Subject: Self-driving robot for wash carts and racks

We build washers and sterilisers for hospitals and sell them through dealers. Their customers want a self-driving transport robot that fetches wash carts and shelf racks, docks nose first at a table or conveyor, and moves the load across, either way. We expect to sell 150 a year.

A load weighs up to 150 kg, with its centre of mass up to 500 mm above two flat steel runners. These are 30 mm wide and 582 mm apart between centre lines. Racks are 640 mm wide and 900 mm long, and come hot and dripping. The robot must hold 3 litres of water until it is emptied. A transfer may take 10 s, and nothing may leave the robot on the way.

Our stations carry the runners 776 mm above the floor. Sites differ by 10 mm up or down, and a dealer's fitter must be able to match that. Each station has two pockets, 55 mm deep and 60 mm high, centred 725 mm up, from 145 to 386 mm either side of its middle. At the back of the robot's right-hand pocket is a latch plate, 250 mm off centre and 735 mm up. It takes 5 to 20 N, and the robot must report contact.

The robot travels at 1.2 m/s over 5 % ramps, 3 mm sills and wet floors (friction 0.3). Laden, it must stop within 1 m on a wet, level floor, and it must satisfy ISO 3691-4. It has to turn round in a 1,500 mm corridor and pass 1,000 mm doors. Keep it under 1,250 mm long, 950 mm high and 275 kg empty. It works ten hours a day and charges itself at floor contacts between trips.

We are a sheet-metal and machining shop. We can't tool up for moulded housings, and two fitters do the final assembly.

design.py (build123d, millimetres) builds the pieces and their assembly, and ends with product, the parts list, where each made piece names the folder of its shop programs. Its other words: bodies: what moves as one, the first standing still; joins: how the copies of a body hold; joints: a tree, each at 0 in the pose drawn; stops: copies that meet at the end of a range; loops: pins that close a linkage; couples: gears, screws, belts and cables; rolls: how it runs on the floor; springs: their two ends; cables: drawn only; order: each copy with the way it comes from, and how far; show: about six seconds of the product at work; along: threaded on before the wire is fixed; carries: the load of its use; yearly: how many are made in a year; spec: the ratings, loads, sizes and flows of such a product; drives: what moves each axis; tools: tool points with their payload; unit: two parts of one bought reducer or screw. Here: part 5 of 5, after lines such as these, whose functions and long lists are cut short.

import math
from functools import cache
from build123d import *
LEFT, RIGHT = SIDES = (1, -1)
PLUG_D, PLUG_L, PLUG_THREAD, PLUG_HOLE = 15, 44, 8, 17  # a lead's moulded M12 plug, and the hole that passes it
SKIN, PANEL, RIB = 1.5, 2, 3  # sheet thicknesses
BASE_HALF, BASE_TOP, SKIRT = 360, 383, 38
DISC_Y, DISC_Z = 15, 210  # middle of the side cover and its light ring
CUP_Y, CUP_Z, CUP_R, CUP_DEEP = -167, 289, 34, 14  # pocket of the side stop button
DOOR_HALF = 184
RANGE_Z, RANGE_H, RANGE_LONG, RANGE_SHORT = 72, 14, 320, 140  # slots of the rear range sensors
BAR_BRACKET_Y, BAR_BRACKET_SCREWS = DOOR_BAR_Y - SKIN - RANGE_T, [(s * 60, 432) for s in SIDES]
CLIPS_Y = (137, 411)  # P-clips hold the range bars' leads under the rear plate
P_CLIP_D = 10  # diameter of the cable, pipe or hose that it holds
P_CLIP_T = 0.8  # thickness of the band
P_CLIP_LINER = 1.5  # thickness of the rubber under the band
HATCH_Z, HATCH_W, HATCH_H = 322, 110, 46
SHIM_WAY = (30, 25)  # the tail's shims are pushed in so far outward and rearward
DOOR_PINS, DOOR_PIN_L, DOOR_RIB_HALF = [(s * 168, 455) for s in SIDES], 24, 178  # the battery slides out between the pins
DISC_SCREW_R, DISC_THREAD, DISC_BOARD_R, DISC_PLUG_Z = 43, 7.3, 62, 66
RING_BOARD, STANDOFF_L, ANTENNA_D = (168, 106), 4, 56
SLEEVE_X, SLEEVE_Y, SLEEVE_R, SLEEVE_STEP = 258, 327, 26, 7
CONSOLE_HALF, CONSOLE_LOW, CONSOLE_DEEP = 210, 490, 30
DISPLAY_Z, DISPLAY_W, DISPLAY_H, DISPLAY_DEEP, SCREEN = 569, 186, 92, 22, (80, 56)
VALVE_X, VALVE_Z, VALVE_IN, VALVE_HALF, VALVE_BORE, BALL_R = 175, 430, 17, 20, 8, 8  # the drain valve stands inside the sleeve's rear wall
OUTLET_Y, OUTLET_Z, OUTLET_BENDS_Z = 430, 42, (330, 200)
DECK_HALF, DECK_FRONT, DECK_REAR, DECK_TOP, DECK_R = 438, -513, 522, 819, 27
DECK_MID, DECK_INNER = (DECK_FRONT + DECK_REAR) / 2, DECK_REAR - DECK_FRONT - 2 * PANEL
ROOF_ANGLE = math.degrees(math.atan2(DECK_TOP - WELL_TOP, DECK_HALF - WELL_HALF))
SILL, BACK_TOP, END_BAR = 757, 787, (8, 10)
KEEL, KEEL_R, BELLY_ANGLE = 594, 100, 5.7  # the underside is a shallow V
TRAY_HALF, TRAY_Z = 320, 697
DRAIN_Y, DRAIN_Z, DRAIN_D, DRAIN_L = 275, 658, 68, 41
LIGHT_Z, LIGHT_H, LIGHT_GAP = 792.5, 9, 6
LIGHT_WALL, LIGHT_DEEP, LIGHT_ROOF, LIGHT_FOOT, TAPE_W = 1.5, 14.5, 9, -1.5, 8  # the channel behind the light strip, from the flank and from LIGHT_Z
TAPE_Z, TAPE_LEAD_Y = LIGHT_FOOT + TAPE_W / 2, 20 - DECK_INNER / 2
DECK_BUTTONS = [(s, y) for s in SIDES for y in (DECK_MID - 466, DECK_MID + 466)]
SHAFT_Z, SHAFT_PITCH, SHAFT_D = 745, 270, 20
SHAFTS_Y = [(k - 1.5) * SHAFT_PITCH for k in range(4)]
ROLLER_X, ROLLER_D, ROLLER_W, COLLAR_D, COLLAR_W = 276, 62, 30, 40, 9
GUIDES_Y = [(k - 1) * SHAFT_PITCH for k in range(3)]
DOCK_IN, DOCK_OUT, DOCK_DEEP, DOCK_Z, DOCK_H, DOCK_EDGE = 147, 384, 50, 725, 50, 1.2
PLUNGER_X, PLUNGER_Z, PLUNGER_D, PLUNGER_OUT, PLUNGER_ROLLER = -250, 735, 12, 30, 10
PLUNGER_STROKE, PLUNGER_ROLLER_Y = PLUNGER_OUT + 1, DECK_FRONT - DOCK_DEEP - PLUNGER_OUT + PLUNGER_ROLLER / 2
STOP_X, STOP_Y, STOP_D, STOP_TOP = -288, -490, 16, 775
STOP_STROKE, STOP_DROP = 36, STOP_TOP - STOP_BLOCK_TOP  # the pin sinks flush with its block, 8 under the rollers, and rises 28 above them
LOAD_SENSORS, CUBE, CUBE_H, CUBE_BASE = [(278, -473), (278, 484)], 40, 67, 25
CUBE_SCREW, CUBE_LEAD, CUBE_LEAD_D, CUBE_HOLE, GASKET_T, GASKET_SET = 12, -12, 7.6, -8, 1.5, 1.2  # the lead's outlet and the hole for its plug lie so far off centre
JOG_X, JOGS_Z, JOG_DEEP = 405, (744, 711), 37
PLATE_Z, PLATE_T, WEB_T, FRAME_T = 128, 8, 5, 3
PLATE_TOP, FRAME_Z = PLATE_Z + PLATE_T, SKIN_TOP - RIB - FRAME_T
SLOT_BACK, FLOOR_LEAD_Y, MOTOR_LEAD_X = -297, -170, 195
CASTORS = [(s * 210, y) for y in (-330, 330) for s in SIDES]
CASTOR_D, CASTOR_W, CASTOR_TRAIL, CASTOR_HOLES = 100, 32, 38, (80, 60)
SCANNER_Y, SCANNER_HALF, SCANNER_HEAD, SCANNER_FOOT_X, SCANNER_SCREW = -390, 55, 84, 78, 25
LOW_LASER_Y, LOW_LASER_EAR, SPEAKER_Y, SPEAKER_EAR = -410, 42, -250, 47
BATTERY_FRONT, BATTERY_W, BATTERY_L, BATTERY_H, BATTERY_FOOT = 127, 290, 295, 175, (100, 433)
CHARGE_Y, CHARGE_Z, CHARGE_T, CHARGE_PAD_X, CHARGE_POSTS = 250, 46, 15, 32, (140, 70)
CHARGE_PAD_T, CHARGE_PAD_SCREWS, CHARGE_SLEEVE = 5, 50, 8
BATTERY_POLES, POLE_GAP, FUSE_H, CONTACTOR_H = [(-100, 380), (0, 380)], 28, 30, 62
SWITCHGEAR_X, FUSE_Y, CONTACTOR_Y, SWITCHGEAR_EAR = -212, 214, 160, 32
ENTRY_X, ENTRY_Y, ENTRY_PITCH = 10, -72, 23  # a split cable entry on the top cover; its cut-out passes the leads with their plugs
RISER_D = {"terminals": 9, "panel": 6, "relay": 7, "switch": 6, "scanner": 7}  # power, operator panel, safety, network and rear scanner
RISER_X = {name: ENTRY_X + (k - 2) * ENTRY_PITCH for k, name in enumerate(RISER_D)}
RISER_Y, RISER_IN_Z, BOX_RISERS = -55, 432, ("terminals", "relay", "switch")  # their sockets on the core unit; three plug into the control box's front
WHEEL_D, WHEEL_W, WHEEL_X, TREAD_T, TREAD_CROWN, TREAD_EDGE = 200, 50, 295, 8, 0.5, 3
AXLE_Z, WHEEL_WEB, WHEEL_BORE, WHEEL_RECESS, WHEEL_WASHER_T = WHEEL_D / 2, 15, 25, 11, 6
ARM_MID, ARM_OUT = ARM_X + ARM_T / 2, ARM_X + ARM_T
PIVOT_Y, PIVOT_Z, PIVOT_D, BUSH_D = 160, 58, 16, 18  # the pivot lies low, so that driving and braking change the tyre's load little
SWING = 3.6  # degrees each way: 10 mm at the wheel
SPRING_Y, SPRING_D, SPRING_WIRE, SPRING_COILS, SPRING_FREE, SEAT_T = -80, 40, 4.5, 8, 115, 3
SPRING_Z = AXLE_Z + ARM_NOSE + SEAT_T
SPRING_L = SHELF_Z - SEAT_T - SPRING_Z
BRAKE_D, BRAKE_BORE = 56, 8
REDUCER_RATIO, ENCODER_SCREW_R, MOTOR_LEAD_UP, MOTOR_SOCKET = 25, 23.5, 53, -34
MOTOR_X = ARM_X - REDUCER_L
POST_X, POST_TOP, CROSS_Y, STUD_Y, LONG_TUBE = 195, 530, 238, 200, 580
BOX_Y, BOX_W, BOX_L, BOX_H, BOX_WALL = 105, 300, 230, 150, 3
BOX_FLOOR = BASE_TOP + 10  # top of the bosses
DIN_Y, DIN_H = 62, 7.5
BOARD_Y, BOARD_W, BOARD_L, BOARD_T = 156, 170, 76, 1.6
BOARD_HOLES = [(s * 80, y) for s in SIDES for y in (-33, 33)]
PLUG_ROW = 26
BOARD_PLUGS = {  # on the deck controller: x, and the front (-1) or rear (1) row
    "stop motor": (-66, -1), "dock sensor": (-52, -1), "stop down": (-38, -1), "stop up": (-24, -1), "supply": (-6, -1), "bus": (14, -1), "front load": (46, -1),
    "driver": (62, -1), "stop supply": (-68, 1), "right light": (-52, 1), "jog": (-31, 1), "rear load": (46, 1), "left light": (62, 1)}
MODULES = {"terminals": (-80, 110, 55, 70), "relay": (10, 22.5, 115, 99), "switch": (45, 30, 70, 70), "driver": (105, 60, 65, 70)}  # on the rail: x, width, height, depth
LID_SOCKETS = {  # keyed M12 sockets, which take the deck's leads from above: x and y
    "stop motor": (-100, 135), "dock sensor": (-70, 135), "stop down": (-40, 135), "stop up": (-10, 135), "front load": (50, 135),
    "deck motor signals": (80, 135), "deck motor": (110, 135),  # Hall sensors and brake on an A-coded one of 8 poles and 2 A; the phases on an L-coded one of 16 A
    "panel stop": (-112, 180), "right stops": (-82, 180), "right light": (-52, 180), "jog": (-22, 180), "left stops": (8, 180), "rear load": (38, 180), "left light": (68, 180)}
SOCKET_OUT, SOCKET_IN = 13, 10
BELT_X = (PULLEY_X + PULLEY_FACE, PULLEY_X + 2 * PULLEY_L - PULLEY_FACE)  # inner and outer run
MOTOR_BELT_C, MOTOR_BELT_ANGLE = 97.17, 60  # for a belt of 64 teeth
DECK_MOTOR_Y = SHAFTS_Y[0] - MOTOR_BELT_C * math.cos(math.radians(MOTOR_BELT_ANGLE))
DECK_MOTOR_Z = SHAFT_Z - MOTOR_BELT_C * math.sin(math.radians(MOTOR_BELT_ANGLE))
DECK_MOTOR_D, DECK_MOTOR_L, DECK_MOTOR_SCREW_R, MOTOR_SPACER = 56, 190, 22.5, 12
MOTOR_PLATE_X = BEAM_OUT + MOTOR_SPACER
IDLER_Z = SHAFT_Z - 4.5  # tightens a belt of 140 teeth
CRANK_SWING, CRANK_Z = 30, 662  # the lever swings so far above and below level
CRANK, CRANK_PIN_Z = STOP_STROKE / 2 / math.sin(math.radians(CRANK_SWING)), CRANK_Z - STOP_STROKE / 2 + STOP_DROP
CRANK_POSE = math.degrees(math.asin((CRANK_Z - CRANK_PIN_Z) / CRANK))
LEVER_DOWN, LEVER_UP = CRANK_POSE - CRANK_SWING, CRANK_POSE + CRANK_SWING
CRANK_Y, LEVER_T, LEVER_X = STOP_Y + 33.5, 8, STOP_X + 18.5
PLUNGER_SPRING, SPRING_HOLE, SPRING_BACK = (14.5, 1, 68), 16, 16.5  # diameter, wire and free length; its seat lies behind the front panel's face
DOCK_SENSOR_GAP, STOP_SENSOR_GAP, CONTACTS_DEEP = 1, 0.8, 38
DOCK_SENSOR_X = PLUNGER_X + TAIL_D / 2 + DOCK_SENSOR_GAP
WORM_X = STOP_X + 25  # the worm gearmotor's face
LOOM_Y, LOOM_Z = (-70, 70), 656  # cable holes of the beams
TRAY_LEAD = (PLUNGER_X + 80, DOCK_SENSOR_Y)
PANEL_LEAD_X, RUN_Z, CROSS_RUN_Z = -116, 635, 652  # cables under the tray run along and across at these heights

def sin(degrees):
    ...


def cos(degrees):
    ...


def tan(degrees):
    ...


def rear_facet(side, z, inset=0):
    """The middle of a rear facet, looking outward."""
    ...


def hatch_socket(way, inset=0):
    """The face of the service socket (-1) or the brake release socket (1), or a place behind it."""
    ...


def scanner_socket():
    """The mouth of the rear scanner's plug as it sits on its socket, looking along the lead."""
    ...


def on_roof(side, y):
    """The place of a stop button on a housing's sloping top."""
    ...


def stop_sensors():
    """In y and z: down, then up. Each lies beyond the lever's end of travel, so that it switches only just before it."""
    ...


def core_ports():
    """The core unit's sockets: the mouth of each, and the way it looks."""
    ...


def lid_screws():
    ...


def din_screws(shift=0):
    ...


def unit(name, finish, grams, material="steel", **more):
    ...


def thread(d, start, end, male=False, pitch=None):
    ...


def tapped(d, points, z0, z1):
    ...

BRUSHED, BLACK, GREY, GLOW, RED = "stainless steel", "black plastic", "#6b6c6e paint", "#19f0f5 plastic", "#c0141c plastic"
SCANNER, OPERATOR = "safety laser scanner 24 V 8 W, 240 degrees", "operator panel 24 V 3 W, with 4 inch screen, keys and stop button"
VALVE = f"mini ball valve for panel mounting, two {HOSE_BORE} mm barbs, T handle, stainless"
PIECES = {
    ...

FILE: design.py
    "Operator panel": unit(OPERATOR, "white plastic", 330, "ABS"),
    "Operator screen": unit(OPERATOR, "#a9cfe0 plastic", 12, "glass"),
    "Operator stop button": unit(OPERATOR, RED, 9, "PA6"),
    "Control box": unit(f"polycarbonate enclosure {BOX_W} x {BOX_L} x {BOX_H}, with three M12 sockets on tails: L-coded 16 A, A-coded and D-coded", "light grey plastic", 900, "PC",
                        threads=tapped(4, lid_screws(), BOX_H - BOX_WALL, BOX_H - BOX_WALL - 12) + tapped(4, din_screws(-BOX_Y), 10, 2) + tapped(3, [(x, y + BOARD_Y - BOX_Y) for x, y in BOARD_HOLES], 10, 3)),
    "Box lid": unit(f"enclosure lid with {len(LID_SOCKETS) - 1} keyed M12 signal sockets of 2 A and one L-coded M12 power socket of 16 A, on tails", "light grey plastic", 480, "PC"),
    "Mounting rail": unit("DIN rail EN 60715, 35 x 7.5, 280 long", "zinc steel", 105),
    "Fused terminals": unit("terminal blocks for DIN rail, with electronic fuses of 10 A and 4 A", "grey plastic", 260, "PA6"),
    "Safety relay": unit("safety relay 24 V, two channels, two safety outputs of 10 A, 22.5 x 99 x 115", "yellow plastic", 160, "PA6"),
    "Network switch": unit("Ethernet switch 24 V 2 W, 4 ports and an RS-485 gateway", "dark grey plastic", 150, "PA6"),
    "Deck motor driver": unit("brushless motor driver 24 V 10 A, with brake output", BLACK, 240, "PA6"),
    "Drain valve": unit(VALVE, BRUSHED, 135, "stainless steel 316", threads=[thread(16, (0, 0, -SKIN), (0, 0, 7), True, 1.5)]),
    "Valve ball": unit(VALVE, BRUSHED, 16, "stainless steel 316"),
    "Valve handle": unit(VALVE, BLACK, 3, "PA6"),
}


# ---------------------------------------------------------------- bodies, joins and joints

X, Y, Z, MINUS_X, MINUS_Y, MINUS_Z = [1, 0, 0], [0, 1, 0], [0, 0, 1], [-1, 0, 0], [0, -1, 0], [0, 0, -1]
HANDS = list(enumerate(zip(("left", "right"), SIDES)))


def lot(name, count=1, k=0):
    """The names of a piece's copies: the k-th lot of so many."""
    return [f"{name}-{k * count + n + 1}" for n in range(count)]


def kit(k, *items):
    """The copies in the k-th of several like units. An item is a name, or a name and its count in one unit."""
    return [copy for item in items for copy in (lot(item, 1, k) if isinstance(item, str) else lot(*item, k))]


def one(*names):
    return kit(0, *names)


def join(kind, these, those):
    """Each of these to each of those."""
    return [[a, b, kind] for a in these for b in those]


def join_each(kind, count, first, second, per=1):
    """In each of several like units, so many copies of the second piece to the first."""
    return [pair for k in range(count) for pair in join(kind, lot(first, 1, k), lot(second, per, k))]


def hinge(name, on, centre, axis, **more):
    return {"name": name, "type": "hinge", "on": on, "moves": name, "at": list(centre), "axis": axis, **more}


BODIES, JOINTS = {"chassis": one("Rear plate")}, []
for k, (hand, s) in HANDS:
    BODIES[f"{hand} arm"] = kit(k, "Swing arm", ("Pivot bush", 2), "Spring seat", "Lower seat screw", ("Wheel bearing outer ring", 2), "Bearing spacer", "Seal cap", "Wheel seal",
                                ("Reducer screw", 4), "Reducer housing", "Motor stator", ("Motor screw", 4), "Brake magnet", ("Brake screw", 3), "Encoder housing",
                                ("Encoder screw", 2))
    BODIES[f"{hand} wheel"] = kit(k, "Wheel shaft", ("Wheel bearing inner ring", 2), "Wheel circlip", "Hub key", "Reducer key", "Wheel hub", "Tread", "Wheel washer",
                                  "Wheel screw", "Reducer output")
    BODIES[f"{hand} rotor"] = kit(k, "Motor rotor", "Reducer input", "Brake disc", "Encoder disc")
    JOINTS += [hinge(f"{hand} arm", "chassis", (s * ARM_MID, PIVOT_Y, PIVOT_Z), X, range=[-SWING, SWING]),
               hinge(f"{hand} wheel", f"{hand} arm", (s * (WHEEL_X + WHEEL_W / 2), 0, AXLE_Z), X),
               hinge(f"{hand} rotor", f"{hand} arm", (s * MOTOR_X, 0, AXLE_Z), X)]
for k, (x, y) in enumerate(CASTORS):
    BODIES[f"castor {k + 1}"], BODIES[f"castor wheel {k + 1}"] = kit(k, "Castor fork"), kit(k, "Castor wheel")
    JOINTS += [hinge(f"castor {k + 1}", "chassis", (x, y, PLATE_Z - 10), Z), hinge(f"castor wheel {k + 1}", f"castor {k + 1}", (x, y + CASTOR_TRAIL, CASTOR_D / 2), X)]
SHAFT_PULLEYS = [(1, 2), (3, 4), (5, 6), (7,)]  # on each shaft, the inner one first
BELTS = {"Motor belt-1": ("Motor pulley-1", "Shaft pulley-1"), "Shaft belt-2": ("Shaft pulley-5", "Shaft pulley-3"),  # the motor's or the follower's pulley first
         "Shaft belt-1": ("Shaft pulley-4", "Shaft pulley-2"), "Shaft belt-3": ("Shaft pulley-7", "Shaft pulley-6")}
for k, y in enumerate(SHAFTS_Y):
    BODIES[f"shaft {k + 1}"] = (kit(k, "Deck shaft", ("Roller hub", 2), ("Roller", 2), ("Slinger", 2), ("Hub set screw", 2), ("Sleeve set screw", 2),
                                    ("Deck bearing inner ring", 2), ("Shaft circlip", 2), "Pulley key", "Pulley set screw") + [f"Shaft pulley-{n}" for n in SHAFT_PULLEYS[k]])
    JOINTS.append(hinge(f"shaft {k + 1}", "chassis", (0, y, SHAFT_Z), X))
for k, y in enumerate(GUIDES_Y):
    BODIES[f"idler {k + 1}"] = kit(k, "Idler outer ring")
    JOINTS.append(hinge(f"idler {k + 1}", "chassis", (BELT_X[1 - k % 2], y, IDLER_Z), X))
BODIES |= {"deck motor": one("Deck motor shaft", "Motor pulley", "Motor set screw"), "stop lever": one("Stop motor shaft", "Stop lever", "Crank pin", "Lever set screw"),
           "stop pin": one("Stop pin"), "plunger": one("Plunger", "Plunger roller pin"), "plunger roller": one("Plunger roller"),
           "drain valve": one("Valve ball", "Valve handle")}
JOINTS += [hinge("deck motor", "chassis", (MOTOR_PLATE_X, DECK_MOTOR_Y, DECK_MOTOR_Z), X),
           hinge("stop lever", "chassis", (WORM_X, CRANK_Y, CRANK_Z), MINUS_X, range=[LEVER_DOWN, LEVER_UP]),
           {"name": "stop pin", "type": "slide", "on": "chassis", "moves": "stop pin", "at": [STOP_X, STOP_Y, SILL], "axis": Z, "range": [-STOP_DROP, STOP_STROKE - STOP_DROP]},
           {"name": "plunger", "type": "slide", "on": "chassis", "moves": "plunger", "at": [PLUNGER_X, DECK_FRONT - DOCK_DEEP, PLUNGER_Z], "axis": Y, "range": [0, PLUNGER_STROKE]},
           hinge("plunger roller", "plunger", (PLUNGER_X, PLUNGER_ROLLER_Y, PLUNGER_Z), Z),
           hinge("drain valve", "chassis", (VALVE_X, SLEEVE_Y, VALVE_Z), Y, range=[0, 90], holds_by=one("Drain valve", "Valve ball"))]

JOINS = [
    *join("weld", lot("Web", 2), one("Rear plate", "Front plate", "Shelf", "Scanner wall", "Top frame", ("Bulkhead", 2), ("Slot plate", 2), ("Rail seat", 2))),
    *join("weld", lot("Bulkhead", 2), one("Shelf", "Top frame")),
    *join("weld", ["Bulkhead-1"], one("Rear plate")),
    *join("weld", ["Bulkhead-2"], one("Front plate", ("Slot plate", 2))),
    *join("weld", lot("Button backing", 2), ["Bulkhead-2", "Top frame-1"]),
    *join("press", one("Rear plate"), one(("Door pin", 2), ("Pivot dowel", 4))),
    *join("press", one("Top frame"), lot("Frame nut", 14)),
    *join("press", ["Slot plate-2"], lot("Scanner nut", 4)),
    *join_each("press", 2, "Swing arm", "Pivot bush", 2),
    *join_each("press", 2, "Wheel shaft", "Wheel bearing inner ring", 2),
    *join_each("press", 2, "Seal cap", "Wheel seal"),
    *join_each("snap", 2, "Pivot pin", "Pivot circlip", 2),
    *join_each("snap", 2, "Wheel shaft", "Wheel circlip"),
    *join_each("overmould", 2, "Tread", "Wheel hub"),
    *join_each("press", 2, "Motor rotor", "Encoder disc"),  # the disc's hub has a set screw of its own
    *join_each("weld", 2, "Side cover", "Side lug", 3),
    *join_each("press", 2, "Side cover", "Standoff", 4),
    *join_each("glue", 2, "Side cover", "Button cup"),
    *join_each("glue", 2, "Light cap", "Antenna"),
    *join("weld", one("Upper front skin"), one("Front top rib")),
    *join("weld", one("Lower front skin"), one("Front low rib")),
    *join("glue", one("Lower front skin"), one("Low window")),  # elastic: acrylic foam tape 0.8 thick, drawn without its thickness
    *join("weld", one("Left rear skin"), ["Rear top rib-1", "Rear low rib-1", "Port plate-1"]),
    *join("weld", one("Right rear skin"), ["Rear top rib-1", "Rear low rib-2"]),
    ["Left rear skin-1", "Corner range bar-1", "glue"], ["Right rear skin-1", "Corner range bar-2", "glue"],
    *join("glue", one("Port plate"), lot("Hatch magnet", 2)),
    *join("magnet", one("Service hatch"), lot("Hatch magnet", 2)),
    ["Battery door-1", "Door rib-1", "weld"],
    ["Battery door-1", "Latch body-1", "clamp"],  # by its bracket, which is not drawn; the sprung bolt is drawn shut and has no joint
    *join("press", one("Top cover"), one(("Clinch nut", 8), ("Entry nut", 4))),
    *join("press", one("Lower sleeve"), lot("Clinch nut", 2, 4)),
    *join("weld", one("Lower sleeve"), lot("Sleeve lug", 4)),
    *join_each("weld", 4, "Post foot", "Post"),
    *join_each("weld", 2, "Long tube", "Post", 2),
    *join("weld", lot("Long tube", 2), lot("Cross tube", 2)),
    *join_each("weld", 2, "Long tube", "Tube sleeve", 2),
    *join("snap", one("Mounting rail"), one("Fused terminals", "Safety relay", "Network switch", "Deck motor driver")),
    *join("weld", one("Front belly"), one("Front sleeve")),
    *join("weld", one("Rear belly"), one("Rear sleeve", "Console", "Console front")),
    ["Console-1", "Console front-1", "weld"],
    ["Operator panel-1", "Operator screen-1", "glue"], ["Operator panel-1", "Operator stop button-1", "press"],  # both come fitted in the bought panel
    *join("press", one("Console"), lot("Panel nut", 2)),
    *join("press", one("Rear panel"), lot("Panel nut", 2, 1)),
    *join("press", ["Beam-1"], lot("Beam nut", 6)),
    *join_each("press", 6, "Guide bracket", "Guide nut", 2),
    *join("clamp", one("Drain hose"), one(("Hose clip", 2), "Drain", "Drain valve")),
    *join("clamp", one("Outlet hose"), ["Hose clip-3", "Drain valve-1"]),
    ["Valve ball-1", "Valve handle-1", "press"], ["Stop block-1", "Pin wiper-1", "press"],
    *join("glue", one("Top cover"), lot("Foot gasket", 4)),
    *join("weld", lot("Beam", 2), one(("Cross rib", 2), "Tray", "Front panel", "Rear panel")),
    *join_each("weld", 2, "Beam", "Beam foot"),
    *[[f"Cross rib-{k % 2 + 1}", f"Stud boss-{k + 1}", "weld"] for k in range(4)],
    *join("weld", one("Tray"), one("Sump", ("Sump cheek", 2), ("Guide bracket", 6), "Left housing top", "Right housing top", "Front panel", "Rear panel")),
    *join("weld", one("Sump"), one(("Sump cheek", 2), "Drain")),
    *join("weld", one("Left housing top", "Right housing top"), one("Front panel", "Rear panel", "End stop bar")),
    ["Rear panel-1", "End stop bar-1", "weld"],
    ["Left housing top-1", "Light diffuser-1", "glue"], ["Right housing top-1", "Light diffuser-2", "glue"],  # elastic: neutral-cure silicone, behind the sheet's edge
    *join_each("glue", 2, "Light diffuser", "LED tape"),
    *join_each("glue", 8, "Bearing housing", "Foam ring"),
    *join_each("press", 8, "Roller hub", "Roller"),
    *join_each("press", 8, "Roller hub", "Slinger"),
    *join_each("press", 8, "Bearing housing", "Shaft seal"),
    *[[f"Bearing housing-{2 * k + 1}", f"Housing circlip-{k + 1}", "snap"] for k in range(4)],
    *join_each("press", 4, "Deck shaft", "Deck bearing inner ring", 2),
    *join_each("snap", 4, "Deck shaft", "Shaft circlip", 2),
    ["Tray-1", "Tray grommet-1", "snap"], ["Tray-1", "Blanking plug-1", "snap"], ["Top cover-1", "Cover grommet-1", "snap"], ["Rear plate-1", "Hose bushing-1", "snap"],
    ["Lower sleeve-1", "Sleeve grommet-1", "snap"],
    ["Scanner wall-1", "Wall bushing-1", "snap"], ["Front plate-1", "Floor bushing-1", "snap"], ["Rear belly-1", "Belly bushing-1", "snap"],
    *join("snap", one("Shelf"), lot("Shelf bushing", 2)),
    *join_each("snap", 2, "Beam", "Beam bushing", 2),
    *[[f"Long tube-{k % 2 + 1}", f"Tube plug-{k + 1}", "press"] for k in range(4)],
    ["Plunger-1", "Plunger roller pin-1", "press"], ["Stop lever-1", "Crank pin-1", "press"],
]


# ---------------------------------------------------------------- cables; most of their plugs, lugs and ties are not drawn


def cable(d, *corners, finish="black rubber", on_arm=None):
    """A cable along these corners, bent round at three diameters and more. Its last straight may ride on a swing arm."""
    points = [Vector(corner) for corner in corners]
    ways = [(b - a).normalized() for a, b in zip(points, points[1:])]
    through = [(points[0], ways[0])]
    for corner, before, after in zip(points[1:], ways, ways[1:]):
        reach = 3.2 * d * tan(before.get_angle(after) / 2)
        through += [(corner - before * reach, before), (corner + after * reach, after)]
    through.append((points[-1], ways[-1]))
    bodies = ["chassis"] * (len(through) - 2) + [on_arm or "chassis"] * 2
    return {"d": d, "finish": finish, "through": [[body, [round(v, 1) for v in point], [round(v, 3) for v in way]] for body, (point, way) in zip(bodies, through)]}


def run(d, start, *moves, **more):
    """A cable from start; each move names the coordinates that change."""
    corners = [dict(zip("xyz", start))]
    for move in moves:
        corners.append(corners[-1] | move)
    return cable(d, *[tuple(corner.values()) for corner in corners], **more)


def to(x=None, y=None, z=None):
    return {axis: value for axis, value in zip("xyz", (x, y, z)) if value is not None}


def base_cables():
    port = {name: mouth for name, (mouth, _) in core_ports().items()}
    poles, fuse, contactor, drop = PLATE_TOP + BATTERY_H + 10, PLATE_TOP + FUSE_H + 8, PLATE_TOP + CONTACTOR_H + 8, 103
    inner, outer = SWITCHGEAR_X + POLE_GAP / 2, SWITCHGEAR_X - POLE_GAP / 2
    clipped = PLATE_Z - P_CLIP_T - P_CLIP_LINER - P_CLIP_D / 2  # the three range bars' leads run taut through both clips
    (plus_x, plus_y), (minus_x, minus_y) = BATTERY_POLES
    behind_hatch = lambda way: [hatch_socket(way, inset).position for inset in (85, 30)]
    riser = lambda name, *moves: run(RISER_D[name], port["riser", name], to(z=325), to(y=ENTRY_Y, z=365), *moves)
    plug = (scanner_socket() * Pos(0, 0, PLUG_L)).position
    cables = [
        run(8, (plus_x - 12, plus_y, poles), to(x=inner), to(y=FUSE_Y), to(z=fuse), finish="red rubber"),
        run(5, (SWITCHGEAR_X - 25, FUSE_Y, fuse - 18), to(x=-276), to(z=320), to(y=port["logic"][1]), to(x=port["logic"][0]), to(z=port["logic"][2]), finish="red rubber"),
        run(8, (outer, FUSE_Y, fuse), to(z=contactor + 40), to(y=CONTACTOR_Y), to(z=contactor), finish="red rubber"),
        run(6, (SWITCHGEAR_X, FUSE_Y + 18, fuse - 18), to(y=258), to(x=-294), to(z=338), to(y=port["charge feed"][1]), to(x=port["charge feed"][0]), to(z=port["charge feed"][2]),
            finish="red rubber"),
        run(8, (inner, CONTACTOR_Y, contactor), to(z=307), to(y=port["plus"][1]), to(z=port["plus"][2]), to(x=port["plus"][0]), finish="red rubber"),
        run(8, (minus_x, minus_y - 12, poles), to(y=port["minus"][1]), to(z=port["minus"][2])),
        run(4, port["coil"], to(z=330), to(x=-260), to(y=CONTACTOR_Y), to(z=contactor - 24), to(x=SWITCHGEAR_X - 25)),
        *[run(5, port[name], to(z=HATCH_Z), to(x=before.X), to(y=before.Y), to(socket.X, socket.Y))
          for name, (before, socket) in (("service", behind_hatch(-1)), ("release", behind_hatch(1)))],
        run(7, port["scanner"], to(y=SCANNER_Y + 60)),
        run(5, port["low laser"], to(y=FLOOR_LEAD_Y), to(z=84), to(y=LOW_LASER_Y + 30)),
        run(4, port["speaker"], to(y=FLOOR_LEAD_Y), to(z=PLATE_Z - 16), to(y=SPEAKER_Y + 36)),
        run(4, port["range"], to(y=drop), to(z=clipped - 2.6), to(y=BAR_BRACKET_Y - 22), to(z=RANGE_Z), to(y=BAR_BRACKET_Y)),
        # The rear scanner's lead has 250 of slack in the pedestal: its plug is drawn out through the grommet, coupled, and pushed back with the scanner.
        riser("scanner", to(z=plug.Z + 50), to(x=BOX_W / 2 + 15), to(y=CROSS_Y + 6), to(x=-120), to(z=plug.Z), to(x=plug.X), to(y=plug.Y)),
        riser("panel", to(z=POST_TOP + 40), to(x=PANEL_LEAD_X - 3), to(z=RUN_Z), to(y=DECK_REAR - CONSOLE_DEEP / 2), to(z=DISPLAY_Z - 10), to(x=(23 - DISPLAY_W) / 2)),
        *[riser(name, to(z=RISER_IN_Z), to(y=BOX_Y - BOX_L / 2 - SOCKET_OUT)) for name in BOX_RISERS]]
    for _, (hand, s) in HANDS:
        arm, bar = f"{hand} arm", (rear_facet(s, RANGE_Z, SKIN + 4.5) * Pos(s * (RANGE_SHORT / 2 + 8))).position
        cables += [
            run(8, port["motor", s], to(x=s * MOTOR_LEAD_X), to(z=AXLE_Z + MOTOR_LEAD_UP), to(x=s * (MOTOR_X + MOTOR_SOCKET)), finish="orange rubber", on_arm=arm),
            run(4, port["brake", s], to(y=drop), to(z=AXLE_Z), to(y=BRAKE_D / 2), on_arm=arm),
            run(5, port["encoder", s], to(y=drop), to(z=AXLE_Z), to(y=20), on_arm=arm),
            run(6, port["charge", s], to(y=drop), to(z=AXLE_Z), to(s * CHARGE_PAD_X, 160), to(y=CHARGE_Y - CHARGE_PAD_SCREWS / 2), to(z=CHARGE_Z + 25),
                finish="red rubber" if s == LEFT else "black rubber"),
            run(4, port["light", s], to(x=s * 220), to(s * 270, DISC_Y, DISC_Z + DISC_PLUG_Z), to(x=s * (BASE_HALF - SKIN + STANDOFF_L))),
            run(3, port["antenna", s], to(x=s * 220), to(s * 280, DISC_Y, DISC_Z + 12), to(x=s * (BASE_HALF + 2))),
            run(5, port["button", s], to(y=CUP_Y), to(x=s * 200), to(s * 250, z=CUP_Z), to(x=s * (BASE_HALF - CUP_DEEP - CONTACTS_DEEP))),
            run(4, port["range", s], to(y=drop), to(z=AXLE_Z + 70), to(x=s * 4.2, z=AXLE_Z + 45), to(z=clipped + 1.4), to(s * 2.2, CLIPS_Y[0] - 8), to(y=CLIPS_Y[1] + 8),
                to(y=BAR_BRACKET_Y - 8, z=PLATE_Z - 14), to(x=s * (DOOR_HALF + 2)), to(z=RANGE_Z), to(bar.X, bar.Y))]
    return cables

def box_cables():
    """Inside the control box: between its units, and from them to the lid's sockets."""
    plug = {name: (x, BOARD_Y + row * PLUG_ROW, BOX_FLOOR + BOARD_T + 7) for name, (x, row) in BOARD_PLUGS.items()}
    front, back = [{name: DIN_Y + way * deep / 2 for name, (*_, deep) in MODULES.items()} for way in (-1, 1)]
    lid, relay, (driver, _, driver_high, _) = BASE_TOP + BOX_H - BOX_WALL - SOCKET_IN, MODULES["relay"][0], MODULES["driver"]
    feeds = (("terminals", -30, "relay", 4, 442, "red"), ("relay", 16, "driver", 95, 442, "red"), ("driver", 105, "terminals", -60, 422, "black"),  # deck power, and its return
             ("terminals", -44, "relay", 4, 416, "red"), ("terminals", -52, "switch", 52, 410, "red"))  # deck logic, two cores each: the relay's coil, and the switch
    return [
        *[run(RISER_D[name] - 2, (RISER_X[name], BOX_Y - BOX_L / 2 + BOX_WALL, RISER_IN_Z), to(y=front[name])) for name in BOX_RISERS],
        *[run(3, (x, back[source], z), to(y=back[source] + 15), to(*plug[name][:2]), to(z=plug[name][2]), finish=finish)
          for name, source, x, z, finish in (("supply", "terminals", -40, 435, "red rubber"), ("bus", "switch", MODULES["switch"][0], 445, "black rubber"),
                                             ("driver", "driver", driver, 435, "black rubber"))],
        run(3, (relay - 6, back["relay"], 430), to(y=BOARD_Y), to(x=plug["stop supply"][0]), to(y=plug["stop supply"][1]), to(z=plug["stop supply"][2]), finish="red rubber"),
        *[run(3, (a, front[source], z), to(y=front["relay"] - 12), to(x=b), to(y=front[load]), finish=f"{colour} rubber") for source, a, load, b, z, colour in feeds],
        *[run(3, plug[name], to(z=450), to(*LID_SOCKETS[name], lid - 20), to(z=lid)) for name in LID_SOCKETS if name in plug],
        *[run(d, (LID_SOCKETS[name][0], DIN_Y, BOX_FLOOR + DIN_H + driver_high), to(z=lid - 25), to(y=LID_SOCKETS[name][1]), to(z=lid), finish=finish)
          for name, d, finish in (("deck motor", 6, "orange rubber"), ("deck motor signals", 4, "black rubber"))],
        run(3, (LID_SOCKETS["left stops"][0], back["relay"], lid - 26), to(y=LID_SOCKETS["left stops"][1]), to(z=lid), finish="yellow rubber"),
        *[run(3, (relay, back["relay"], z), to(y=BOARD_Y), to(x=LID_SOCKETS[name][0]), to(y=LID_SOCKETS[name][1]), to(z=lid), finish="yellow rubber")
          for name, z in (("right stops", lid - 34), ("panel stop", lid - 42))]]


def deck_cables():
    socket = {name: (x, y, BASE_TOP + BOX_H + SOCKET_OUT) for name, (x, y) in LID_SOCKETS.items()}
    (fore, aft), sensor_x, terminals = LOOM_Y, LEVER_X + STOP_SENSOR_GAP + 30, DECK_REAR - JOG_DEEP
    under, across = to(z=RUN_Z), to(z=CROSS_RUN_Z)
    cables = [
        run(8, socket["deck motor"], under, to(y=-380), to(y=DECK_MOTOR_Y, z=DECK_MOTOR_Z), to(x=MOTOR_PLATE_X - DECK_MOTOR_L), finish="orange rubber"),
        run(6, socket["deck motor signals"], under, to(y=-380), to(y=DECK_MOTOR_Y, z=DECK_MOTOR_Z + 14), to(x=MOTOR_PLATE_X - DECK_MOTOR_L)),
        run(5, socket["stop motor"], under, to(y=-270), to(x=WORM_X + 16.5, y=-310, z=CRANK_Z - 10), to(y=-340, z=CRANK_Z), to(y=CRANK_Y + 92)),
        run(4, socket["dock sensor"], under, to(y=TRAY_LEAD[1]), to(x=TRAY_LEAD[0]), to(z=PLUNGER_Z), to(x=DOCK_SENSOR_X + 45)),
        run(4, socket["stop down"], under, to(y=stop_sensors()[0][0]), to(x=-120), to(x=-170, z=stop_sensors()[0][1]), to(x=sensor_x)),
        run(4, socket["stop up"], under, to(y=stop_sensors()[1][0]), to(z=stop_sensors()[1][1]), to(x=sensor_x)),
        *[run(4, socket[name], under, to(y=y + CUBE_LEAD), to(x=x), to(z=TRAY_Z + GASKET_SET - 6)) for name, (x, y) in zip(("front load", "rear load"), LOAD_SENSORS)],
        run(4, socket["jog"], across, to(y=aft + 70), to(y=aft + 7, z=LOOM_Z + 1), to(x=JOG_X), to(y=terminals - 40), to(z=JOGS_Z[1]), to(y=terminals)),
        run(3, (JOG_X + 5.5, terminals, JOGS_Z[1]), to(y=terminals - 18), to(z=JOGS_Z[0]), to(y=terminals)),
        *[run(4, socket[name], across, to(y=hole), to(x=s * 356), to(z=LIGHT_Z + TAPE_Z), to(y=DECK_MID + s * TAPE_LEAD_Y), to(x=s * (DECK_HALF - LIGHT_DEEP)))
          for name, s, hole in (("left light", LEFT, fore), ("right light", RIGHT, aft))],
        run(4, socket["panel stop"], under, to(y=DECK_REAR - CONSOLE_DEEP / 2), to(z=DISPLAY_Z + 10), to(x=(23 - DISPLAY_W) / 2), finish="yellow rubber")]
    for (_, (hand, s)), hole in zip(HANDS, (aft, fore - 4)):
        first, last = [(on_roof(s, y) * Pos(way * 14, 0, 8 - CONTACTS_DEEP)).position for way, (_, y) in zip(SIDES, DECK_BUTTONS)]
        cables += [run(5, socket[f"{hand} stops"], to(z=CROSS_RUN_Z - 5), to(y=hole), to(x=s * 362), to(z=first.Z),
                       to(y=first.Y + 90), to(first.X - s * 4, first.Y + 40), to(y=first.Y), finish="yellow rubber"),
                   run(5, (first.X + s * 4, first.Y, first.Z), to(y=last.Y), finish="yellow rubber")]
    return cables


# ---------------------------------------------------------------- order of assembly


def put(copies, way=None, travel=0):
    return {"put": copies, "from": list(way), "travel": travel} if way else {"put": copies}


def along(copies, *path):
    return {"put": copies, "path": [list(move) for move in path]}


def built(name, steps, *path):
    """A group that is put together aside, and then goes in along the path."""
    return [{"group": name, "steps": steps}, along([f"@{name}"], *path)]


def by_sides(name, count, way, travel):
    """Copies that lie on the left in their first half, and on the right in the second."""
    return [put(lot(name, count // 2, k), way(s), travel) for k, (_, s) in HANDS]


def nutted(name, sheet, nuts, way, *path):
    """A sheet whose clinch nuts are pressed in before it is welded."""
    return built(name, [put([sheet]), put(nuts, way, 5)], *path)


def chassis_steps():
    return [put(one("Rear plate")), put(["Bulkhead-1"], Z, 20), put(one("Shelf"), MINUS_Y, 20), put(["Bulkhead-2"], MINUS_Y, 20), put(one("Front plate"), MINUS_Z, 20),
            put(lot("Web", 2), Z, 250), put(["Slot plate-1"], MINUS_Y, 340), *nutted("scanner floor", "Slot plate-2", lot("Scanner nut", 4), MINUS_Z, (0, -340, 0)),
            put(one("Scanner wall"), Z, 250), put(lot("Rail seat", 2), Z, 50), put(lot("Button backing", 2), Z, 20),
            *nutted("chassis top", "Top frame-1", lot("Frame nut", 14), MINUS_Z, (0, 0, 20)), put(lot("Door pin", 2), Z, 15), put(lot("Pivot dowel", 4), MINUS_Z, 15),
            put(one("Wall bushing"), Y, 10), put(one(("Shelf bushing", 2), "Floor bushing", "Hose bushing"), Z, 15),
            put(lot("Bump stop", 2) + lot("Droop stop", 2) + lot("Spring seat", 2, 1), MINUS_Z, 15), put(lot("Upper seat screw", 2), MINUS_Z, 25)]


def drive_steps(k, hand, s):
    out, inward, mine = [s, 0, 0], [-s, 0, 0], lambda *items: kit(k, *items)
    bearing = lambda n: [f"Wheel bearing {ring} ring-{2 * k + n}" for ring in ("inner", "outer")]
    both_faces = lambda name, travel: [put([copy], [t, 0, 0], travel) for copy, t in zip(mine((name, 2)), SIDES)]
    shaft = [put(mine("Wheel shaft")), put(bearing(2), inward, 85), put(mine("Bearing spacer"), inward, 70), put(bearing(1), inward, 55),
             put(mine("Wheel circlip"), inward, 40), put(mine("Reducer key"), Z, 10)]
    wheel = [put(mine("Wheel hub")), {"put": mine("Tread"), "in_place": "poured"}]  # the tread is injected round the hub
    steps = [put(mine("Swing arm")), *both_faces("Pivot bush", 20), *built(f"{hand} wheel shaft", shaft, (90 * s, 0, 0)),
             put(mine("Reducer housing", "Reducer output", "Reducer input"), inward, 45),
             *built(f"{hand} seal cap", [put(mine("Seal cap")), put(mine("Wheel seal"), out, 10)], (55 * s, 0, 0)), put(mine(("Reducer screw", 4)), out, 75),
             put(mine("Hub key"), Z, 10), *built(f"{hand} tyred wheel", wheel, (45 * s, 0, 0)), put(mine("Wheel washer"), out, 15), put(mine("Wheel screw"), out, 25),
             put(mine("Motor stator", "Motor rotor"), inward, 35), put(mine(("Motor screw", 4)), inward, 20),
             put(mine("Brake magnet", "Brake disc"), inward, 50), put(mine(("Brake screw", 3)), inward, 45),
             put(mine("Encoder housing", "Encoder disc"), inward, 20), put(mine(("Encoder screw", 2)), inward, 10),
             *both_faces("Pivot block", 10), put(mine("Pivot pin"), out, 105), *both_faces("Pivot circlip", 8),
             put(mine("Spring seat"), Z, 10), put(mine("Lower seat screw"), Z, 25), put(mine("Wheel spring"), Z, 20)]
    return [*built(f"{hand} drive", steps, (0, 0, -160)), put(mine(("Pivot block screw", 4)), MINUS_Z, 55)]


def base_unit_steps():
    charger = [put(one("Charge block")), put(lot("Charge sleeve", 4), Z, 20), put(lot("Charge pad", 2), MINUS_Z, 10), put(lot("Charge pad screw", 4), MINUS_Z, 35),
               put(lot("Charge pad washer", 4), Z, 15), put(lot("Charge pad nut", 4), Z, 15), put(lot("Charge post", 4), Z, 10)]
    scanner = [put(one("Scanner body", "Scanner head")), *by_sides("Scanner bracket", 2, lambda s: (s, 0, 0), 10), *by_sides("Scanner screw", 4, lambda s: (s, 0, 0), 15)]
    ranger = [put(one("Range bar bracket")), put(one("Door range bar"), Y, 10), put(lot("Range bar screw", 2), MINUS_Y, 12)]
    steps = [*[put(kit(k, "Castor plate", "Castor fork", "Castor wheel"), MINUS_Z, 20) for k in range(4)], put(lot("Castor screw", 16), MINUS_Z, 15),
             *built("charging contacts", charger, (0, 0, -20)), put(lot("Charge post washer", 4), MINUS_Z, 10), put(lot("Charge post screw", 4), MINUS_Z, 95),
             put(one("Low laser", "Speaker"), MINUS_Z, 20), put(lot("Underside screw", 4), MINUS_Z, 12),
             *built("rear range sensor", ranger, (0, 0, -20)), put(lot("Bar bracket screw", 2), MINUS_Z, 12), *[put(kit(k, "P-clip band", "P-clip liner"), MINUS_Z, 10) for k in range(2)], put(lot("Clip screw", 2), MINUS_Z, 12),
             along(one("Core unit"), (0, 0, 15), (500, 0, 0)), put(lot("Core screw", 4), Z, 12),
             along(one("Main fuse", "Contactor"), (0, 0, 5), (-200, 0, 0)), put(lot("Switchgear screw", 4), Z, 12),
             along(one("Battery"), (0, 0, 5), (0, 345, 0)), put(lot("Battery screw", 2), Z, 15),
             *built("front scanner", scanner, (0, 0, 36), (0, -180, 0)), put(lot("Scanner foot screw", 4), Z, 10)]
    for k in range(2):
        nuts = [put([f"Slot nut-{4 * half + 2 * k + n}"], (s, 0, 0), 100) for half, s in enumerate(SIDES) for n in ((2, 1) if s == LEFT else (1, 2))]
        steps += built(f"load rail {k + 1}", [put(lot("Load rail", 1, k)), *nuts], (0, 0, 45))
    return steps + [put(lot("Rail screw", 4), Z, 45)]


def skin_steps():
    steps, facet = [], lambda s: tuple(-Plane(rear_facet(s, 0)).z_dir)
    for k, (hand, s) in HANDS:
        out, inward = (s, 0, 0), (-s, 0, 0)
        steps += built(f"{hand} side", [
            put(kit(k, "Side cover")), put(kit(k, ("Side lug", 3)), inward, 10), put(kit(k, ("Standoff", 4), "Button cup"), inward, 10),
            put(kit(k, "Side button collar", "Side button head"), out, 30), put(kit(k, "Side button contacts"), inward, 15),
            put(kit(k, "Ring board"), out, 10), put(kit(k, ("Ring board screw", 4)), out, 10), put(kit(k, "Light ring"), out, 10),
            *built(f"{hand} light cap", [put(kit(k, "Light cap")), put(kit(k, "Antenna"), inward, 10)], (12 * s, 0, 0)), put(kit(k, ("Light cap screw", 3)), inward, 10)],
            (0, 0, 1), (70 * s, 0, 0))
    door = [put(one("Battery door")), put(one("Door rib"), MINUS_Y, 10), put(one("Latch body"), Y, 30)]
    rear = [put(one("Rear top rib")), put(one("Left rear skin"), Y, 10), put(one("Right rear skin"), Y, 10), put(lot("Rear low rib", 2), MINUS_Y, 10),
            put(one("Port plate"), facet(LEFT), 15), *by_sides("Corner range bar", 2, facet, 15), put(lot("Hatch magnet", 2), facet(LEFT), 10),
            put(one("Service socket", "Release socket"), facet(LEFT), 25),
            put(lot("Socket nut", 2), facet(LEFT), 30), put(one("Service hatch"), [-v for v in facet(LEFT)], 10)]
    cover = [put(one("Top cover")), put(one(("Clinch nut", 8), ("Entry nut", 4)), MINUS_Z, 5), put(one(("Foot gasket", 4), "Cover grommet"), Z, 10)]
    return steps + [
        put(lot("Skin shim", 2), MINUS_Y, 35), put(lot("Skin shim", 2, 1), Y, 35), put(lot("Side lug screw", 4), MINUS_Z, 18), {"put": one("Outlet hose"), "in_place": "threaded"},
        *built("lower nose", [put(one("Lower front skin")), put(one("Front low rib"), Y, 20), put(one("Low window"), Y, 20)], (0, -330, 0)),
        *built("upper nose", [put(one("Upper front skin")), put(one("Front top rib"), Y, 20)], (0, -330, 0)),
        *built("door", door, (0, 0, DOOR_PIN_L - PLATE_T + 1), (0, 40, 0)), *built("tail", rear, (0, 0, 1), (0, 300, 0)),
        *[along(lot("Skin shim", 2, 2 + k), (-s * SHIM_WAY[0], -SHIM_WAY[1], 0), (0, 0, -110)) for k, (_, s) in HANDS], put(one(("Rib screw", 4), ("Tail screw", 4)), MINUS_Z, 15),
        put(one("Latch bolt"), Z, 60),  # it comes with its latch and springs into the frame; unlatched, the door tips out and lifts off its pins
        # The five risers are plugged into the core unit first; the cover is lowered over their free ends, and the cable entry is closed round them.
        *built("base lid", cover, (0, 0, 55)), put(lot("Cover screw", 14), Z, 15), put(one("Cable entry"), Z, 10), put(lot("Entry screw", 4), Z, 30), put(["Hose clip-3"], Z, 15)]


def pedestal_steps():
    box = [put(one("Control box")), put(one("Mounting rail", "Deck board"), Z, BOX_H), put(one(("Mounting rail screw", 2), ("Deck board screw", 4)), Z, 10),
           put(one("Fused terminals", "Safety relay", "Network switch", "Deck motor driver"), Z, BOX_H)]
    frame = [put(["Long tube-1"]), put(lot("Cross tube", 2), MINUS_X, 10), put(["Long tube-2"], MINUS_X, 10), put(lot("Tube sleeve", 4), Z, 35), put(lot("Post", 4), MINUS_Z, 10),
             put(lot("Post foot", 4), MINUS_Z, 10), put(lot("Tube plug", 2), Y, 15), put(lot("Tube plug", 2, 1), MINUS_Y, 15)]
    sleeve = [put(one("Lower sleeve")), *by_sides("Sleeve lug", 4, lambda s: (-s, 0, 0), 10), put(lot("Clinch nut", 2, 4), MINUS_Y, 10), put(one("Drain valve", "Valve ball"), MINUS_Y, 20),
              put(one("Valve nut"), Y, 20), put(one("Valve handle"), Y, 10), put(one("Sleeve grommet"), MINUS_Y, 10)]
    return [*built("controls", box, (0, 0, 20)), put(lot("Pedestal screw", 4, 1), Z, 12), put(one("Box lid"), Z, 20), put(lot("Lid screw", 4), Z, 15),
            *built("pedestal frame", frame, (0, 0, 180)), put(lot("Foot screw", 8), Z, 20), *built("pedestal sleeve", sleeve, (0, 0, 190)), put(lot("Pedestal screw", 4), Z, 12),
            *built("hose", [put(one("Drain hose")), put(["Hose clip-1"], Z, 15), put(["Hose clip-2"], MINUS_Z, 15)], (0, 0, 30), (-20, 0, 0), (0, 0, 120))]


def deck_frame_steps():
    tray = [put(one("Tray")), put(one("Sump"), MINUS_Z, 10), put(lot("Sump cheek", 2), MINUS_Z, 10), put(one("Drain"), MINUS_Z, 10)]
    for k in range(6):
        tray += nutted(f"guide bracket {k + 1}", f"Guide bracket-{k + 1}", lot("Guide nut", 2, k), MINUS_Z, (-10 * SIDES[k // 3], 0, 0))
    return [put(["Beam-1"]), put(lot("Beam nut", 6), MINUS_X, 5), put(lot("Cross rib", 2), MINUS_X, 10), put(["Beam-2"], MINUS_X, 10),
            put(one(("Beam foot", 2), ("Stud boss", 4)), MINUS_Z, 40), *built("drip tray", tray, (0, 0, 190)), put(one("Left housing top", "Right housing top"), Z, 50),
            put(one("Front panel"), MINUS_Y, 10), *nutted("deck back", "Rear panel-1", lot("Panel nut", 2, 1), MINUS_Y, (0, 10, 0)), put(one("End stop bar"), Z, 40)]


def deck_fitting_steps():
    guide = [put(one("Stop block")), put(one(("Screw O-ring", 2), "Pin O-ring"), MINUS_Z, 5), put(one("Pin wiper"), Z, 10)]
    dock = [put(one("Right docking block")), put(one("Plunger"), Y, 85), put(one("Plunger roller"), MINUS_Y, 15), put(one("Plunger roller pin"), Z, 15),
            put(one("Plunger spring"), Y, 50)]
    stop = [put(one("Stop bracket")), put(one("Stop motor case", "Stop motor shaft"), X, 20), put(lot("Stop motor screw", 4), MINUS_X, 12),
            put(lot("Stop sensor", 2), X, 15), put(lot("Stop sensor nut", 2), X, 30),
            *built("crank", [put(one("Stop lever")), put(one("Crank pin"), MINUS_X, 12)], (-12, 0, 0)), put(one("Lever set screw"), (0, cos(CRANK_POSE), sin(CRANK_POSE)), 12)]
    past_bar = (0, 0, 7), (0, -10, 0), (0, 0, 130)
    return [*by_sides("Beam bushing", 4, lambda s: (s, 0, 0), 10), put(one("Tray grommet"), Z, 10), put(one("Blanking plug"), X, 10),
            *built("stop guide", guide, (0, 0, 130)), put(one("Stop pin"), MINUS_Z, 160), *built("stop drive", stop, (6, 0, 0), (0, 0, -80)),
            put(lot("Stop block screw", 2), MINUS_Z, 20),
            put(one("Left docking block"), MINUS_Y, 10), *built("docking feeler", dock, (0, -25, 0)), along(["Docking screw-1", "Docking screw-3"], (0, 18, 0), (0, 0, 110)),
            along(["Docking screw-2"], (0, 18, 0), (100, 0, 0)), along(["Docking screw-4"], (0, 18, 0), (-100, 0, 0)),
            put(one("Docking sensor"), X, 15), put(one("Docking sensor nut"), X, 40), along(lot("Sensor gasket", 2), *past_bar),
            *[along(kit(k, "Load sensor base", "Load sensor head"), *past_bar) for k in range(2)], put(lot("Load sensor screw", 4), MINUS_Z, 15),
            put(one("Side pad"), MINUS_X, 10), put(one("Side pad screw"), MINUS_X, 30)]


def conveyor_steps():
    steps = []
    for k in range(4):
        ends = [(2 * k + end, s, (s, 0, 0)) for end, s in enumerate(SIDES)]
        for n, s, out in ends:  # both rollers are held in the tray, and the shaft is pushed through them; their screws are tightened last, turned upward
            roller = [put(kit(n, "Roller hub")), put(kit(n, "Roller"), out, 45), put(kit(n, "Slinger"), out, 10), put(kit(n, "Hub set screw"), MINUS_Z, 15)]
            steps += built(f"roller {n + 1}", roller, (0, 0, 110))
        steps.append(put(kit(k, "Deck shaft"), X, 2 * DECK_HALF))
        for n, s, out in ends:  # the seal's lip goes over the shaft's shoulder on a fitting cone; the bearing is pressed on by its inner ring
            housing = [put(kit(n, "Bearing housing")), put(kit(n, "Shaft seal"), out, 35), put(kit(n, "Foam ring"), (-s, 0, 0), 10)]
            steps += [*built(f"sealed housing {n + 1}", housing, (120 * s, 0, 0)), put(kit(n, ("Housing screw", 3)), out, 15),
                      put(kit(n, "Deck bearing inner ring", "Deck bearing outer ring"), out, 80), put(kit(n, "Shaft circlip"), out, 70)]
        steps.append(put(kit(k, "Housing circlip"), X, 70))
    motor = [put(one("Deck motor case", "Deck motor shaft")), put(one("Motor plate"), X, 40), put(lot("Deck motor screw", 4), X, 15), put(lot("Motor spacer", 3), MINUS_X, 10)]
    steps += [put(lot("Pulley key", 4), Y, 10), *built("deck drive", motor, (280, 0, 0)), put(lot("Motor plate screw", 3), X, 25)]
    for belt, pulleys in BELTS.items():  # each belt is laid round its two loose pulleys, and goes on with them; the inner ones first
        steps += built(f"{belt} with its pulleys", [put(list(pulleys)), {"put": [belt], "in_place": "threaded"}], (60, 0, 0))
    return steps + [
        put(lot("Pulley set screw", 4), MINUS_Z, 12), put(one("Motor set screw"), (0, -cos(MOTOR_BELT_ANGLE), -sin(MOTOR_BELT_ANGLE)), 10), put(lot("Sleeve set screw", 8), Z, 80),
        put(one(("Long idler post", 2), "Short idler post"), X, 10), *[put(kit(k, "Idler inner ring", "Idler outer ring"), X, 25) for k in range(3)],
        put(lot("Idler washer", 3), X, 10), put(one(("Long idler screw", 2), "Short idler screw"), X, 85), put(lot("Guide bar", 6), Z, 50), put(lot("Guide screw", 12), Z, 20)]


def deck_steps():
    roof, belly = lambda s: (-s * sin(ROOF_ANGLE), 0, cos(ROOF_ANGLE)), lambda s: (s * sin(BELLY_ANGLE), 0, -cos(BELLY_ANGLE))
    steps = deck_frame_steps() + deck_fitting_steps()
    for k, (s, _) in enumerate(DECK_BUTTONS):
        steps += [put(kit(k, "Deck button collar", "Deck button head"), roof(s), 20), put(kit(k, "Deck button contacts"), [-v for v in roof(s)], 15)]
    steps += [put(lot("Jog button", 2), Y, 40), put(lot("Jog button nut", 2), MINUS_Y, 40), *conveyor_steps()]
    for k, (hand, s) in HANDS:
        steps += [*built(f"{hand} light strip", [put(kit(k, "Light diffuser")), put(kit(k, "LED tape"), MINUS_Z, 12)], (0, 0, -8), (30 * s, 0, 0)),
                  along(kit(k, "Housing cover"), (0, 0, -11), (110 * s, 0, 0)), put(kit(k, ("Housing cover screw", 3)), belly(s), 12)]
    steps += [put(lot("Levelling stud", 4), MINUS_Z, 30), put(lot("Stud nut", 4), MINUS_Z, 130), put(lot("Stud nut", 4, 1), MINUS_Z, 90)]
    rear = [put(one("Rear belly")), put(one("Rear sleeve"), MINUS_Z, 10), *nutted("console", "Console-1", lot("Panel nut", 2), MINUS_Y, (0, 0, -10)),
            put(one("Console front"), MINUS_Y, 10), put(one("Belly bushing"), belly(RIGHT), 10)]
    scanner = [put(one("Rear scanner bracket")), put(one("Rear scanner"), Z, 10), put(lot("Rear scanner screw", 2), MINUS_Z, 15), put(one("Scanner plug"), MINUS_Y, 20)]
    under_tubes = [along(lot(name, 2, first + k), (0, 0, -38), (35 * s, 0, 0), (0, 0, 20), (100 * s, 0, 0))
                   for name, first in (("Cone seat", 2), ("Spherical washer", 2), ("Stud nut", 4)) for k, (_, s) in HANDS]
    return [put(lot("Cone seat", 4), Z, 10), put(lot("Spherical washer", 4), Z, 10), *built("deck", steps, (0, 0, 90)), *under_tubes,
            *built("front underside", [put(one("Front belly")), put(one("Front sleeve"), MINUS_Z, 10)], (0, 0, -3), (0, -850, 0)),
            *built("rear underside", rear, (0, 0, -3), (0, 230, 0)),
            *by_sides("Belly screw", 10, belly, 12), put(one("Operator panel", "Operator screen", "Operator stop button"), Y, 30), put(lot("Operator panel screw", 4), Y, 12),
            *built("rear scanner", scanner, (0, 210, 0)), put(lot("Rear scanner screw", 2, 1), Y, 15)]


RACK = 150  # kg
product = {
    "name": "Wash cart transport robot",
    "yearly": 150,
    "pieces": PIECES,
    "bodies": BODIES,
    "joins": JOINS,
    "joints": JOINTS,
    "stops": [*[{"joint": f"{hand} arm", "at": end, "between": kit(k, "Swing arm", stop)}
                for k, (hand, _) in HANDS for end, stop in ((-SWING, "Bump stop"), (SWING, "Droop stop"))],
              {"joint": "stop pin", "at": -STOP_DROP, "between": one("Stop pin", "Stop bracket")},
              {"joint": "plunger", "at": 0, "between": one("Plunger", "Right docking block")},
              {"joint": "plunger", "at": PLUNGER_STROKE, "between": one("Plunger", "Front panel")}],
    "loops": [{"between": ["stop pin", "stop lever"], "type": "slot", "at": [STOP_X + 4, CRANK_Y - CRANK * cos(CRANK_POSE), CRANK_PIN_Z], "axis": X, "along": Y}],
    "couples": [*[{"follows": f"{hand} rotor", "drive": f"{hand} wheel", "ratio": REDUCER_RATIO, "between": kit(k, "Reducer input", "Reducer output"), "unit": True}
                  for k, (hand, _) in HANDS],
                {"follows": "deck motor", "drive": "shaft 1", "between": list(BELTS["Motor belt-1"]), "belt": "Motor belt-1"},
                *[{"follows": f"shaft {k + 2}", "drive": f"shaft {k + 1}", "between": list(BELTS[belt]), "belt": belt} for k, belt in enumerate(lot("Shaft belt", 3))]],
    "springs": [*[{"copy": f"Wheel spring-{k + 1}", "from": [f"{hand} arm", [s * ARM_MID, SPRING_Y, SPRING_Z]],
                   "to": ["chassis", [s * ARM_MID, SPRING_Y, SPRING_Z + SPRING_L]]} for k, (hand, s) in HANDS],
                {"copy": "Plunger spring-1", "from": ["chassis", [PLUNGER_X, DECK_FRONT + SPRING_BACK, PLUNGER_Z]],
                 "to": ["plunger", [PLUNGER_X, DECK_FRONT - PLUNGER_STROKE, PLUNGER_Z]]}],
    "rolls": {"along": MINUS_Y, "wheels": [[f"{hand} wheel", f"Tread-{k + 1}"] for k, (hand, _) in HANDS] + [[f"castor wheel {n}", f"Castor wheel-{n}"] for n in range(1, 5)]},
    "drives": [*[{"joint": f"{hand} wheel", "by": kit(k, "Motor stator", "Motor rotor"), "rated": 20, "peak": 40, "speed": 690, "brake": True} for k, (hand, _) in HANDS],
               {"joint": "shaft 1", "by": one("Deck motor case", "Deck motor shaft"), "rated": 4.5, "peak": 8, "speed": 550, "brake": True},
               {"joint": "stop lever", "by": one("Stop motor case", "Stop motor shaft"), "rated": 2, "peak": 3.5, "speed": 60,
                "brake": True}],
    "tools": [{"on": "Tray-1", "at": [0, 0, SHAFT_Z + ROLLER_D / 2], "payload_kg": RACK}],
    "carries": [{"on": lot("Roller", 8), "newtons": round(RACK * 9.81)}],
    # Supply rails
    #   Battery bus, 22 to 30 V, 80 A: battery > 80 A fuse > contactor > core unit's amplifiers and deck power, 16 mm2.
    #   Logic feed, 22 to 30 V, 10 A, always live: battery > 10 A fuse > core unit, 1.5 mm2; from it the core unit starts, and pulls the contactor in.
    #   Charging, 20 A, 6 mm2: plus pad > the core unit's charge switch, which leaves the pads dead off the charger > its "charge feed" lead > 30 A fuse > battery.
    #   It passes neither contactor nor amplifiers, so the robot charges with the drives dead, a stop pressed, or switched off. The minus pad returns by the battery's minus lead.
    #   Deck power, 24 V regulated, 10 A, behind the contactor: core unit > 9 mm riser > 10 A fuse > safety relay. Its first output feeds the deck motor driver,
    #   its second the deck board's "stop supply" plug, which alone feeds the stop motor's H-bridge. These are single red wires of 1.5 mm2; a black one returns
    #   from the driver to the 0 V terminals, and the H-bridge returns by the board's "supply" plug.
    #   Deck logic, 24 V regulated, 4 A, not cut by a stop, and feeding no motor: the same riser > 4 A fuse > deck board's logic, sensors and lights, relay coil, network switch.
    #   Both deck fuses are electronic, and reset when the robot is switched on again.
    #   Brake release, 24 V, 0.7 A: a hand-held pack on the release socket behind the service hatch > two diodes at the core unit's sockets > both wheel brakes,
    #   so that a robot with a dead battery or core unit can be pushed.
    # Loads and inputs
    #   Wheel motors, 15 A and 30 A peak each, with their Hall sensors: the core unit's two 30 A amplifiers, orange cables of 3 x 2.5 mm2 through the shelf.
    #   Wheel brakes, 0.35 A, and contactor coil, 0.2 A: the core unit's safety outputs, 4 mm cables. Encoders, 5 V: its counter inputs, 5 mm cables.
    #   Front and rear scanner: a socket each on the core unit; the 7 mm lead carries fused 24 V, both safety outputs to its safety logic, and Ethernet.
    #   Operator panel: a socket on the core unit; the 6 mm lead carries fused 24 V, the screen's data, and the on, off and brake release keys.
    #   Low laser, three rear range bars, speaker, antennas and service socket: a socket each on the core unit.
    #   Ring boards, 0.1 A each: 24 V and six low-side outputs of the core unit, one for each sector.
    #   Deck motor, 3.5 A and 7 A peak: the 10 A driver > L-coded socket, 16 A a contact > orange cable of 4 x 1.5 mm2. Its five Hall wires and its brake (0.3 A) have
    #   an 8-pole socket and a 6 mm cable of their own. The deck board gives run, way and speed.
    #   A rack comes in at 0.3 m/s, creeps at 0.05 m/s (0.2 J) once it has left the front load sensor, and halts over the rear one, 13 mm before the end stop bar.
    #   Stop motor, 1.5 A stalled: the deck board's H-bridge, which cuts off 50 ms (3 degrees) after a stop sensor has switched; the rollers run only while "stop down" is on.
    #   LED tapes, 0.3 A each: the deck board's low-side switches.
    #   Docking, two load and two stop sensors, and two jog buttons: the deck board's 24 V inputs, 4 mm cables.
    #   Stop buttons, two channels: the side ones go to the core unit; the deck's four and the panel's (yellow cables) lie in series at the safety relay, and go by the
    #   7 mm riser to the core unit. Any of them, or either scanner, drops the contactor and the safety relay: all four drives are cut, and the brakes fall in.
    #   The deck's leads are plugged into the lid of the control box before the belly panels go on.
    "cables": base_cables() + box_cables() + deck_cables(),
    "order": [*chassis_steps(), *[step for k, (hand, s) in HANDS for step in drive_steps(k, hand, s)], *base_unit_steps(), *skin_steps(), *pedestal_steps(), *deck_steps()],
    "show": [{"light": True, "seconds": 0.3}, {"move": {"roll": 500}, "seconds": 1.6}, {"move": {"plunger": PLUNGER_STROKE, "stop lever": LEVER_DOWN}, "seconds": 0.3},
             {"move": {"shaft 1": -1080}, "seconds": 2, "steady": True},
             {"move": {"stop lever": LEVER_UP}, "seconds": 1}, {"move": {"plunger": 0}, "seconds": 0.2}, {"move": {"roll": 0}, "seconds": 1.6}],
    "spec": {"size": [2 * DECK_HALF, DECK_REAR - DECK_FRONT + DOCK_DEEP + PLUNGER_OUT, 836], "volts": 24, "run_hours": 10,
             "work": [{"drive": "stop lever", "by": "motor", "out": "stop pin", "travel": STOP_STROKE, "newtons": 20, "rated": 2000}],
             "flows": [{"of": "water", "bar": 0.03, "in": [0, DRAIN_Y, DRAIN_Z - 5], "out": [VALVE_X, OUTLET_Y, OUTLET_Z + 5], "open": {"drain valve": 90},
                        "shut": {"drain valve": 0}, "bore": 7}],
             "grams": 225000},  # an estimate: 148 kg of base, 27 of pedestal and 50 of deck
}
